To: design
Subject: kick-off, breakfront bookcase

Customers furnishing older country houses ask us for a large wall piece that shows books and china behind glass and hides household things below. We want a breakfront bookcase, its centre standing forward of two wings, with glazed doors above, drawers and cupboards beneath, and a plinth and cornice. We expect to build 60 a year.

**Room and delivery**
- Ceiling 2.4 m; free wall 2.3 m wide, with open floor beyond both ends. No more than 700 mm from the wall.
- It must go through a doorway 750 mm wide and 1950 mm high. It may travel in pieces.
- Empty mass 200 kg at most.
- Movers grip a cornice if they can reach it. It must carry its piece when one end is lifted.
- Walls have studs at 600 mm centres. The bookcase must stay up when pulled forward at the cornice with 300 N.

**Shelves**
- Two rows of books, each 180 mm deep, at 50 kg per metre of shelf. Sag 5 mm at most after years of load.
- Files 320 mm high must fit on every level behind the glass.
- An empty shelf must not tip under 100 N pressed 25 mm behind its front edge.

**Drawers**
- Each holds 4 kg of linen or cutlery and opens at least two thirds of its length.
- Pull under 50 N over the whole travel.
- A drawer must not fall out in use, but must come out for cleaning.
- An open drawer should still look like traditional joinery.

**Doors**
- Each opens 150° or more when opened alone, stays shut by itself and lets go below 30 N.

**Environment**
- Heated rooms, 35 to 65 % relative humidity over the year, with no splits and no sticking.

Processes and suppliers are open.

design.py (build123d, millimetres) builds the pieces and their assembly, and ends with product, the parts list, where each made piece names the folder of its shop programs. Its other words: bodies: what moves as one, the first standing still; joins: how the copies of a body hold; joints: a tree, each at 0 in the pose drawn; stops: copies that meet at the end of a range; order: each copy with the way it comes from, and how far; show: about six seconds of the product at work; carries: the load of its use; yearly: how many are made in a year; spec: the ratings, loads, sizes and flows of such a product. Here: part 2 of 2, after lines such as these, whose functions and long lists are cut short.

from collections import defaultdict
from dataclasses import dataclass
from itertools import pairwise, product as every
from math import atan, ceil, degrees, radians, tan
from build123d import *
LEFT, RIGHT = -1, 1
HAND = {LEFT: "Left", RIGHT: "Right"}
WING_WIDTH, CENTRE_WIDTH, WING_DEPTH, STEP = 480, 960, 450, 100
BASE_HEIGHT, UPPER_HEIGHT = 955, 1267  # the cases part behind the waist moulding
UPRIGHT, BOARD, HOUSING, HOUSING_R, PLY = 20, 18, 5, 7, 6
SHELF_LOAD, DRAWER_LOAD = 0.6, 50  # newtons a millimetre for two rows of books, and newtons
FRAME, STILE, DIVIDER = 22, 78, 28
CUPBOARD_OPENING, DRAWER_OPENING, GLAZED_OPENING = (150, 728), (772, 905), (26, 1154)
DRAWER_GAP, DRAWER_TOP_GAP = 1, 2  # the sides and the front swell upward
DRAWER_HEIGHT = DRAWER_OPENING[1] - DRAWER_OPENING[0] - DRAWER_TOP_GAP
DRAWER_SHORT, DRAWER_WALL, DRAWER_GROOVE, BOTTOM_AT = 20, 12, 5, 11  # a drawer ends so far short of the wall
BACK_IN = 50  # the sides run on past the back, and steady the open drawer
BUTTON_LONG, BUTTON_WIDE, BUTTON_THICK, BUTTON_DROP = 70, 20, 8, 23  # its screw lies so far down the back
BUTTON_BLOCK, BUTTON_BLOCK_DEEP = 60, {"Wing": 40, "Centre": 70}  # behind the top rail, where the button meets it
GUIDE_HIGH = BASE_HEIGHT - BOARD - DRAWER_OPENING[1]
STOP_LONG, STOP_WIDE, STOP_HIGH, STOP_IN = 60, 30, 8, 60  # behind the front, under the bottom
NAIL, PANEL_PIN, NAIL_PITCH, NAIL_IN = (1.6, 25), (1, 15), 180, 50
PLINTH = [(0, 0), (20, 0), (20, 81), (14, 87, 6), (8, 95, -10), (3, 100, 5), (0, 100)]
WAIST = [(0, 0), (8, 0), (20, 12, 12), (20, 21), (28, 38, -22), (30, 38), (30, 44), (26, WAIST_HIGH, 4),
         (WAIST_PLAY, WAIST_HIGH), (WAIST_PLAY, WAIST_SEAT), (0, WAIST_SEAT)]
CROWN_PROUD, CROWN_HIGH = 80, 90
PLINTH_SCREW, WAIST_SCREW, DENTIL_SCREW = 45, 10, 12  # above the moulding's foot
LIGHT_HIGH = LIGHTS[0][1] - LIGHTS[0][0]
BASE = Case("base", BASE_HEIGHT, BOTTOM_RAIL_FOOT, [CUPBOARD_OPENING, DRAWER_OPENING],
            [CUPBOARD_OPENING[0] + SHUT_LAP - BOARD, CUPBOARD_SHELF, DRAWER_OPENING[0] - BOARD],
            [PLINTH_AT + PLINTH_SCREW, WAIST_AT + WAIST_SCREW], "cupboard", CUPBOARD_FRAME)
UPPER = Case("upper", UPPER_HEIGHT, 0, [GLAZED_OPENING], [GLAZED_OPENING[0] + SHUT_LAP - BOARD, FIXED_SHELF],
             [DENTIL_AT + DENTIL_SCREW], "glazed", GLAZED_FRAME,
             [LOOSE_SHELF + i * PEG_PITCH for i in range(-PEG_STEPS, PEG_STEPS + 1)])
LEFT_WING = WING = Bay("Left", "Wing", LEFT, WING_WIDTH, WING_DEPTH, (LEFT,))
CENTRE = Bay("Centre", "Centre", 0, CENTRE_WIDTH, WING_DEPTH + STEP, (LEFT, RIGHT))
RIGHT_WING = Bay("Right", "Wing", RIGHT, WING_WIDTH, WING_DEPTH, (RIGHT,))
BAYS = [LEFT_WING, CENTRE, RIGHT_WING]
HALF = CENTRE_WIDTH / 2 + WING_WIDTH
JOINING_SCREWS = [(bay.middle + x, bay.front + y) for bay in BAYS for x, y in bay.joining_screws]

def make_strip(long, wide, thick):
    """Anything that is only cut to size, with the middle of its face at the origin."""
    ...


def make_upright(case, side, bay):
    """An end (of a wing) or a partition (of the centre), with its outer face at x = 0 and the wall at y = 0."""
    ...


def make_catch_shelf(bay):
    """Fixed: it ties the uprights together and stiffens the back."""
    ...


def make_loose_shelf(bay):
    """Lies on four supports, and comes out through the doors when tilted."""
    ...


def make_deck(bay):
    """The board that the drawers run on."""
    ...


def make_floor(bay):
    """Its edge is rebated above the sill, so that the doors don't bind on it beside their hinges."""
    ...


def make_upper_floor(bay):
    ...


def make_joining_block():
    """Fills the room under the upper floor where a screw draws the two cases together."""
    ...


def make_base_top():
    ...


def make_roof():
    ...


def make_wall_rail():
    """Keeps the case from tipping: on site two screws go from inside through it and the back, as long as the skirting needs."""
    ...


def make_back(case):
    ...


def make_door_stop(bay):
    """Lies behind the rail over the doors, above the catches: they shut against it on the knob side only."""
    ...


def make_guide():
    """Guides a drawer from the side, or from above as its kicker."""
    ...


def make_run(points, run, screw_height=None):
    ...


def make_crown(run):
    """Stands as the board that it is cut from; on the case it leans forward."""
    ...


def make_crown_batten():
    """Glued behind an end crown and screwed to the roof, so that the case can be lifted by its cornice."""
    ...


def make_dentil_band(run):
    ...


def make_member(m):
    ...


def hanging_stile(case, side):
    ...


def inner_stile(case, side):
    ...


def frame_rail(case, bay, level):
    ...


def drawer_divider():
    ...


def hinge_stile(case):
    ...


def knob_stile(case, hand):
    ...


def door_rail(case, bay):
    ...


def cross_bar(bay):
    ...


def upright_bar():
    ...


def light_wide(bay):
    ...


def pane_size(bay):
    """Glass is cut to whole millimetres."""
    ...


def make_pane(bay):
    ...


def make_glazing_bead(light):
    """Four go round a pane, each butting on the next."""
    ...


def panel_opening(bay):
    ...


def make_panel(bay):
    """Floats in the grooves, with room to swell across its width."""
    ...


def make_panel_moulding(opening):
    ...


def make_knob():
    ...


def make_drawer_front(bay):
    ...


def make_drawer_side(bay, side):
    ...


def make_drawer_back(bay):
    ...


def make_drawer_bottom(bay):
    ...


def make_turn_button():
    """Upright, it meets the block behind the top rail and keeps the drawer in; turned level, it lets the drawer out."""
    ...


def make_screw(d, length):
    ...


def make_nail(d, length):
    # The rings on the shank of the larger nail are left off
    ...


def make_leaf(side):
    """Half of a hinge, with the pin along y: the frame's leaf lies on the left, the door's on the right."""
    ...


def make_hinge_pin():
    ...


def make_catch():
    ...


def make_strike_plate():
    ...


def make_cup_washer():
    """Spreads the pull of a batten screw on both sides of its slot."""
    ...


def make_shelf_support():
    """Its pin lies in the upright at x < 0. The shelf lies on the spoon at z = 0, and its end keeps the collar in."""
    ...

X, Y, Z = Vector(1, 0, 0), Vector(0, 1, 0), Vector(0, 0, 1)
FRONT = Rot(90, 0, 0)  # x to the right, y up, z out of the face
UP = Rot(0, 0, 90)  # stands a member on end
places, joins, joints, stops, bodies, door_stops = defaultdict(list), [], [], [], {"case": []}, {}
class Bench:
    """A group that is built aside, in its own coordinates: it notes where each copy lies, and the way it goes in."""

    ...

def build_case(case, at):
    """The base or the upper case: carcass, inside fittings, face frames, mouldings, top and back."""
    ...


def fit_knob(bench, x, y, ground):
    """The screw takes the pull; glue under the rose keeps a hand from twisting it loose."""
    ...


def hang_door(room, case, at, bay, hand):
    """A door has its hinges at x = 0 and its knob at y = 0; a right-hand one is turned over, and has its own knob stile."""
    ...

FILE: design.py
def fit_drawer(room, bay, hand, span):
    """It runs on the deck between two guides and under two kickers, shuts flush on two stops, and opens as far as its button lets it."""
    name = f"{bay.name.lower()} drawer" if bay.side else f"centre {HAND[hand].lower()} drawer"
    drawer = Bench(name, Pos(bay.x + sum(span) / 2, -bay.depth, DRAWER_OPENING[0]) * FRONT)
    front = drawer.put(f"{bay.kind} drawer front", [Pos()], Z)
    fit_knob(drawer, 0, (DRAWER_GAP + DRAWER_HEIGHT) / 2, front)
    left = drawer.put(f"{bay.kind} drawer left side", [Pos(-bay.drawer / 2, 0)], -X, front)
    rear = BACK_IN - bay.drawer_long
    back = drawer.put(f"{bay.kind} drawer back", [Pos(0, (BOTTOM_AT + PLY + DRAWER_HEIGHT) / 2, rear + DRAWER_WALL)], X, left)
    drawer.put(f"{bay.kind} drawer right side", [Pos(bay.drawer / 2, 0)], X, front + back)
    drawer.put(f"{bay.kind} drawer bottom", [Pos(0, BOTTOM_AT, (rear + DRAWER_GROOVE - FRAME) / 2) * FRONT], -Z, travel=bay.drawer_long)
    drawer.drive("Nail", [(side * bay.drawer / 4, BOTTOM_AT, rear + DRAWER_WALL / 2) for side in HAND], -Y)
    deep, rail = BUTTON_BLOCK_DEEP[bay.kind], f"{bay.kind} base top rail-{1 + (bay is RIGHT_WING)}"
    buffer = room.put(f"{bay.kind} drawer block", [Pos(bay.x + sum(span) / 2, bay.front + deep / 2, BASE.ceiling)], Z, [rail])
    room.take(drawer, **{"from": [0, -1, 0], "travel": bay.drawer_long + STEP})

    # The button is screwed on once the drawer's back has passed the block, tight enough to stay as it is turned
    pivot = Pos(0, DRAWER_HEIGHT - BUTTON_DROP, rear + DRAWER_WALL + BUTTON_THICK)
    button = room.put("Turn button", [drawer.at * pivot * UP], -Y)
    screw = room.drive("Small screw", [(drawer.at * pivot).position], -Y)
    bodies[name], bodies[f"{name} button"] = drawer.copies + screw, button
    travel = -pivot.position.Z - FRAME - deep
    joints.append({"name": name, "type": "slide", "on": "case", "moves": name, "at": list(drawer.at.position),
                   "axis": [0, -1, 0], "range": [0, travel]})
    joints.append({"name": f"{name} button", "type": "hinge", "on": name, "moves": f"{name} button",
                   "at": list((drawer.at * pivot).position), "axis": [0, 1, 0], "holds_by": button + back})
    stops.append({"joint": name, "at": 0, "between": front + [f"Drawer stop-{2 * len(places['Turn button']) - 1}"]})
    stops.append({"joint": name, "at": travel, "between": button + buffer})


room = build_case(BASE, Pos())
upper = build_case(UPPER, Pos(0, 0, BASE_HEIGHT))
room.take(upper, **{"from": [0, 0, 1], "travel": STEP})
room.drive("Joining screw", [(x, y, BASE_HEIGHT + UPPER.boards[0] + BOARD) for x, y in JOINING_SCREWS], Z)
for case, at in ((BASE, room.at), (UPPER, upper.at)):
    for bay in BAYS:
        for hand in bay.hands:
            hang_door(room, case, at, bay, hand)


def copies(name, piece):
    return [place * piece for place in places[name]]


if __name__ == "__main__":
    assembly = Compound(children=[
        *copies("Left base end", make_upright(BASE, LEFT, WING)),  # Left base end
        *copies("Right base end", make_upright(BASE, RIGHT, WING)),  # Right base end
        *copies("Left base partition", make_upright(BASE, LEFT, CENTRE)),  # Left base partition
        *copies("Right base partition", make_upright(BASE, RIGHT, CENTRE)),  # Right base partition
        *copies("Left upper end", make_upright(UPPER, LEFT, WING)),  # Left upper end
        *copies("Right upper end", make_upright(UPPER, RIGHT, WING)),  # Right upper end
        *copies("Left upper partition", make_upright(UPPER, LEFT, CENTRE)),  # Left upper partition
        *copies("Right upper partition", make_upright(UPPER, RIGHT, CENTRE)),  # Right upper partition
        *copies("Wing board", make_floor(WING)),  # Wing board
        *copies("Centre board", make_floor(CENTRE)),  # Centre board
        *copies("Left shelf", make_catch_shelf(LEFT_WING)),  # Left shelf
        *copies("Centre shelf", make_catch_shelf(CENTRE)),  # Centre shelf
        *copies("Right shelf", make_catch_shelf(RIGHT_WING)),  # Right shelf
        *copies("Wing top shelf", make_loose_shelf(WING)),  # Wing top shelf
        *copies("Centre top shelf", make_loose_shelf(CENTRE)),  # Centre top shelf
        *copies("Left deck", make_deck(LEFT_WING)),  # Left deck
        *copies("Centre deck", make_deck(CENTRE)),  # Centre deck
        *copies("Right deck", make_deck(RIGHT_WING)),  # Right deck
        *copies("Base top", make_base_top()),  # Base top
        *copies("Wing upper floor", make_upper_floor(WING)),  # Wing upper floor
        *copies("Centre upper floor", make_upper_floor(CENTRE)),  # Centre upper floor
        *copies("Joining block", make_joining_block()),  # Joining block
        *copies("Roof", make_roof()),  # Roof
        *copies("Wall rail", make_wall_rail()),  # Wall rail
        *copies("Crown batten", make_crown_batten()),  # Crown batten
        *copies("Wing door stop", make_door_stop(WING)),  # Wing door stop
        *copies("Centre door stop", make_door_stop(CENTRE)),  # Centre door stop
        *copies("Base back", make_back(BASE)),  # Base back
        *copies("Upper back", make_back(UPPER)),  # Upper back
        *copies("Drawer guide", make_guide()),  # Drawer guide
        *copies("Drawer kicker", make_guide()),  # Drawer kicker
        *copies("Drawer stop", make_strip(STOP_LONG, STOP_WIDE, STOP_HIGH)),  # Drawer stop
        *copies("Wing drawer block", make_strip(BUTTON_BLOCK, BUTTON_BLOCK_DEEP["Wing"], GUIDE_HIGH)),  # Wing drawer block
        *copies("Centre drawer block", make_strip(BUTTON_BLOCK, BUTTON_BLOCK_DEEP["Centre"], GUIDE_HIGH)),  # Centre drawer block
        *copies("Left base hanging stile", make_member(hanging_stile(BASE, LEFT))),  # Left base hanging stile
        *copies("Right base hanging stile", make_member(hanging_stile(BASE, RIGHT))),  # Right base hanging stile
        *copies("Left base inner stile", make_member(inner_stile(BASE, LEFT))),  # Left base inner stile
        *copies("Right base inner stile", make_member(inner_stile(BASE, RIGHT))),  # Right base inner stile
        *copies("Wing base bottom rail", make_member(frame_rail(BASE, WING, 0))),  # Wing base bottom rail
        *copies("Wing base drawer rail", make_member(frame_rail(BASE, WING, 1))),  # Wing base drawer rail
        *copies("Wing base top rail", make_member(frame_rail(BASE, WING, 2))),  # Wing base top rail
        *copies("Centre base bottom rail", make_member(frame_rail(BASE, CENTRE, 0))),  # Centre base bottom rail
        *copies("Centre base drawer rail", make_member(frame_rail(BASE, CENTRE, 1))),  # Centre base drawer rail
        *copies("Centre base top rail", make_member(frame_rail(BASE, CENTRE, 2))),  # Centre base top rail
        *copies("Left upper hanging stile", make_member(hanging_stile(UPPER, LEFT))),  # Left upper hanging stile
        *copies("Right upper hanging stile", make_member(hanging_stile(UPPER, RIGHT))),  # Right upper hanging stile
        *copies("Left upper inner stile", make_member(inner_stile(UPPER, LEFT))),  # Left upper inner stile
        *copies("Right upper inner stile", make_member(inner_stile(UPPER, RIGHT))),  # Right upper inner stile
        *copies("Wing upper bottom rail", make_member(frame_rail(UPPER, WING, 0))),  # Wing upper bottom rail
        *copies("Wing upper top rail", make_member(frame_rail(UPPER, WING, 1))),  # Wing upper top rail
        *copies("Centre upper bottom rail", make_member(frame_rail(UPPER, CENTRE, 0))),  # Centre upper bottom rail
        *copies("Centre upper top rail", make_member(frame_rail(UPPER, CENTRE, 1))),  # Centre upper top rail
        *copies("Drawer divider", make_member(drawer_divider())),  # Drawer divider
        *copies("Left end plinth", make_run(PLINTH, "Left end", PLINTH_SCREW)),  # Left end plinth
        *copies("Left wing plinth", make_run(PLINTH, "Left wing", PLINTH_SCREW)),  # Left wing plinth
        *copies("Left return plinth", make_run(PLINTH, "Left return", PLINTH_SCREW)),  # Left return plinth
        *copies("Centre plinth", make_run(PLINTH, "Centre", PLINTH_SCREW)),  # Centre plinth
        *copies("Right return plinth", make_run(PLINTH, "Right return", PLINTH_SCREW)),  # Right return plinth
        *copies("Right wing plinth", make_run(PLINTH, "Right wing", PLINTH_SCREW)),  # Right wing plinth
        *copies("Right end plinth", make_run(PLINTH, "Right end", PLINTH_SCREW)),  # Right end plinth
        *copies("Left end waist moulding", make_run(WAIST, "Left end", WAIST_SCREW)),  # Left end waist moulding
        *copies("Left wing waist moulding", make_run(WAIST, "Left wing", WAIST_SCREW)),  # Left wing waist moulding
        *copies("Left return waist moulding", make_run(WAIST, "Left return", WAIST_SCREW)),  # Left return waist moulding
        *copies("Centre waist moulding", make_run(WAIST, "Centre", WAIST_SCREW)),  # Centre waist moulding
        *copies("Right return waist moulding", make_run(WAIST, "Right return", WAIST_SCREW)),  # Right return waist moulding
        *copies("Right wing waist moulding", make_run(WAIST, "Right wing", WAIST_SCREW)),  # Right wing waist moulding
        *copies("Right end waist moulding", make_run(WAIST, "Right end", WAIST_SCREW)),  # Right end waist moulding
        *copies("Left end dentil band", make_dentil_band("Left end")),  # Left end dentil band
        *copies("Left wing dentil band", make_dentil_band("Left wing")),  # Left wing dentil band
        *copies("Left return dentil band", make_dentil_band("Left return")),  # Left return dentil band
        *copies("Centre dentil band", make_dentil_band("Centre")),  # Centre dentil band
        *copies("Right return dentil band", make_dentil_band("Right return")),  # Right return dentil band
        *copies("Right wing dentil band", make_dentil_band("Right wing")),  # Right wing dentil band
        *copies("Right end dentil band", make_dentil_band("Right end")),  # Right end dentil band
        *copies("Left end crown", make_crown("Left end")),  # Left end crown
        *copies("Left wing crown", make_crown("Left wing")),  # Left wing crown
        *copies("Left return crown", make_crown("Left return")),  # Left return crown
        *copies("Centre crown", make_crown("Centre")),  # Centre crown
        *copies("Right return crown", make_crown("Right return")),  # Right return crown
        *copies("Right wing crown", make_crown("Right wing")),  # Right wing crown
        *copies("Right end crown", make_crown("Right end")),  # Right end crown

        *copies("Glazed door hinge stile", make_member(hinge_stile(UPPER))),  # Glazed door hinge stile
        *copies("Left glazed door knob stile", make_member(knob_stile(UPPER, LEFT))),  # Left glazed door knob stile
        *copies("Right glazed door knob stile", make_member(knob_stile(UPPER, RIGHT))),  # Right glazed door knob stile
        *copies("Wing glazed door rail", make_member(door_rail(UPPER, WING))),  # Wing glazed door rail
        *copies("Centre glazed door rail", make_member(door_rail(UPPER, CENTRE))),  # Centre glazed door rail
        *copies("Cupboard door hinge stile", make_member(hinge_stile(BASE))),  # Cupboard door hinge stile
        *copies("Left cupboard door knob stile", make_member(knob_stile(BASE, LEFT))),  # Left cupboard door knob stile
        *copies("Right cupboard door knob stile", make_member(knob_stile(BASE, RIGHT))),  # Right cupboard door knob stile
        *copies("Wing cupboard door rail", make_member(door_rail(BASE, WING))),  # Wing cupboard door rail
        *copies("Centre cupboard door rail", make_member(door_rail(BASE, CENTRE))),  # Centre cupboard door rail
        *copies("Wing cross glazing bar", make_member(cross_bar(WING))),  # Wing cross glazing bar
        *copies("Centre cross glazing bar", make_member(cross_bar(CENTRE))),  # Centre cross glazing bar
        *copies("Upright glazing bar", make_member(upright_bar())),  # Upright glazing bar
        *copies("Wing glazing bead", make_glazing_bead(light_wide(WING))),  # Wing glazing bead
        *copies("Centre glazing bead", make_glazing_bead(light_wide(CENTRE))),  # Centre glazing bead
        *copies("Upright glazing bead", make_glazing_bead(LIGHT_HIGH)),  # Upright glazing bead
        *copies("Wing door panel", make_panel(WING)),  # Wing door panel
        *copies("Centre door panel", make_panel(CENTRE)),  # Centre door panel
        *copies("Wing panel moulding", make_panel_moulding(panel_opening(WING)[0])),  # Wing panel moulding
        *copies("Centre panel moulding", make_panel_moulding(panel_opening(CENTRE)[0])),  # Centre panel moulding
        *copies("Upright panel moulding", make_panel_moulding(panel_opening(WING)[1])),  # Upright panel moulding
        *copies("Wing drawer front", make_drawer_front(WING)),  # Wing drawer front
        *copies("Centre drawer front", make_drawer_front(CENTRE)),  # Centre drawer front
        *copies("Wing drawer left side", make_drawer_side(WING, LEFT)),  # Wing drawer left side

        *copies("Wing drawer right side", make_drawer_side(WING, RIGHT)),  # Wing drawer right side
        *copies("Centre drawer left side", make_drawer_side(CENTRE, LEFT)),  # Centre drawer left side
        *copies("Centre drawer right side", make_drawer_side(CENTRE, RIGHT)),  # Centre drawer right side
        *copies("Wing drawer back", make_drawer_back(WING)),  # Wing drawer back
        *copies("Centre drawer back", make_drawer_back(CENTRE)),  # Centre drawer back
        *copies("Wing drawer bottom", make_drawer_bottom(WING)),  # Wing drawer bottom
        *copies("Centre drawer bottom", make_drawer_bottom(CENTRE)),  # Centre drawer bottom
        *copies("Turn button", make_turn_button()),  # Turn button
        *copies("Knob", make_knob()),  # Knob
        *copies("Wing pane", make_pane(WING)),  # Wing pane
        *copies("Centre pane", make_pane(CENTRE)),  # Centre pane
        *copies("Hinge frame leaf", make_leaf(LEFT)),  # Hinge frame leaf
        *copies("Hinge door leaf", make_leaf(RIGHT)),  # Hinge door leaf
        *copies("Hinge pin", make_hinge_pin()),  # Hinge pin
        *copies("Magnetic catch", make_catch()),  # Magnetic catch
        *copies("Strike plate", make_strike_plate()),  # Strike plate
        *copies("Cup washer", make_cup_washer()),  # Cup washer
        *copies("Shelf support", make_shelf_support()),  # Shelf support
        *copies("Small screw", make_screw(3, 16)),  # Small screw
        *copies("Joining screw", make_screw(4, 50)),  # Joining screw
        *copies("Moulding screw", make_screw(4, 35)),  # Moulding screw
        *copies("Long screw", make_screw(4, 45)),  # Long screw
        *copies("Nail", make_nail(*NAIL)),  # Nail
        *copies("Panel pin", make_nail(*PANEL_PIN)),  # Panel pin
    ])

BOUGHT = {"Small screw": {"bought": "WOOD 3x16"}, "Joining screw": {"bought": "WOOD 4x50"},
          "Moulding screw": {"bought": "WOOD 4x35"}, "Long screw": {"bought": "WOOD 4x45"},
          "Shelf support": {"bought": "spoon shelf support, 5 mm pin", "material": "steel", "finish": "zinc steel"},
          "Nail": {"bought": "ring-shank nail 1.6 x 25", "material": "steel", "finish": "zinc steel"},
          "Panel pin": {"bought": "panel pin nail 1 x 15", "material": "steel", "finish": "zinc steel"},
          "Magnetic catch": {"bought": "magnetic cupboard catch 46 mm, 20 N", "material": "ABS", "finish": "brown plastic"},
          "Strike plate": {"bought": "strike plate for a magnetic catch", "material": "steel", "finish": "zinc steel"},
          "Cup washer": {"bought": "turned cup washer 12 mm, for 4 mm countersunk heads", "material": "steel", "finish": "zinc steel"},
          **{f"Hinge {part}": {"bought": f"loose-pin butt hinge 50 x 40 x 1.5, {part}", "material": "steel", "finish": "zinc steel"}
             for part in ("frame leaf", "door leaf", "pin")},
          **{f"{bay.kind} pane": {"bought": "float glass 3 mm, {} x {}".format(*pane_size(bay)),
                                  "material": "glass", "finish": "clear"} for bay in (WING, CENTRE)}}
PLYWOOD = ("Base back", "Upper back", "Wing drawer bottom", "Centre drawer bottom")  # pine-faced
WAXED = [name for name in places if name.endswith(("guide", "kicker", "side"))]  # the drawers' running faces
BARE = [name for name in places if name.lower().endswith(("drawer stop", "drawer back", "drawer bottom", "button", "block", "batten"))]
FINISHES = dict.fromkeys(WAXED, "waxed pine") | dict.fromkeys(BARE, "pine")
LOADS = {name: round(SHELF_LOAD * (CENTRE if "Centre" in name else WING).clear) for name in places if name.endswith(("shelf", "floor", "board"))}
LOADS |= {name: DRAWER_LOAD for name in places if name.endswith("drawer bottom")}
SLIDES = {joint["name"]: joint["range"][1] for joint in joints if joint["type"] == "slide"}
FOLDERS = {name: name.lower().replace(" ", "_").replace("kicker", "guide") for name in places}

product = {
    "name": "Pine breakfront bookcase",
    "yearly": 60,
    "pieces": {name: BOUGHT.get(name) or {"folder": FOLDERS[name], "finish": FINISHES.get(name, "#bf8f55 stained and waxed pine"),
                                          "material": "plywood" if name in PLYWOOD else "pine"} for name in places},
    "bodies": bodies,
    "joins": joins,
    "joints": joints,
    "stops": stops,
    "order": room.steps,
    "carries": [{"on": [f"{name}-{i + 1}"], "newtons": newtons} for name, newtons in LOADS.items() for i in range(len(places[name]))],
    "spec": {"size": [2 * (HALF + CROWN_PROUD), CENTRE.depth + CROWN_PROUD, BASE_HEIGHT + UPPER_HEIGHT + CROWN_HIGH]},
    "show": [{"move": {name: 105 for name in bodies if "glazed" in name}, "seconds": 1.5},
             {"move": SLIDES, "seconds": 1.2},
             {"move": dict.fromkeys(SLIDES, 0), "seconds": 0.8},
             {"move": {name: 100 for name in bodies if "cupboard" in name}, "seconds": 1.3},
             {"move": {name: 0 for name in bodies if "door" in name}, "seconds": 1.5}],
}
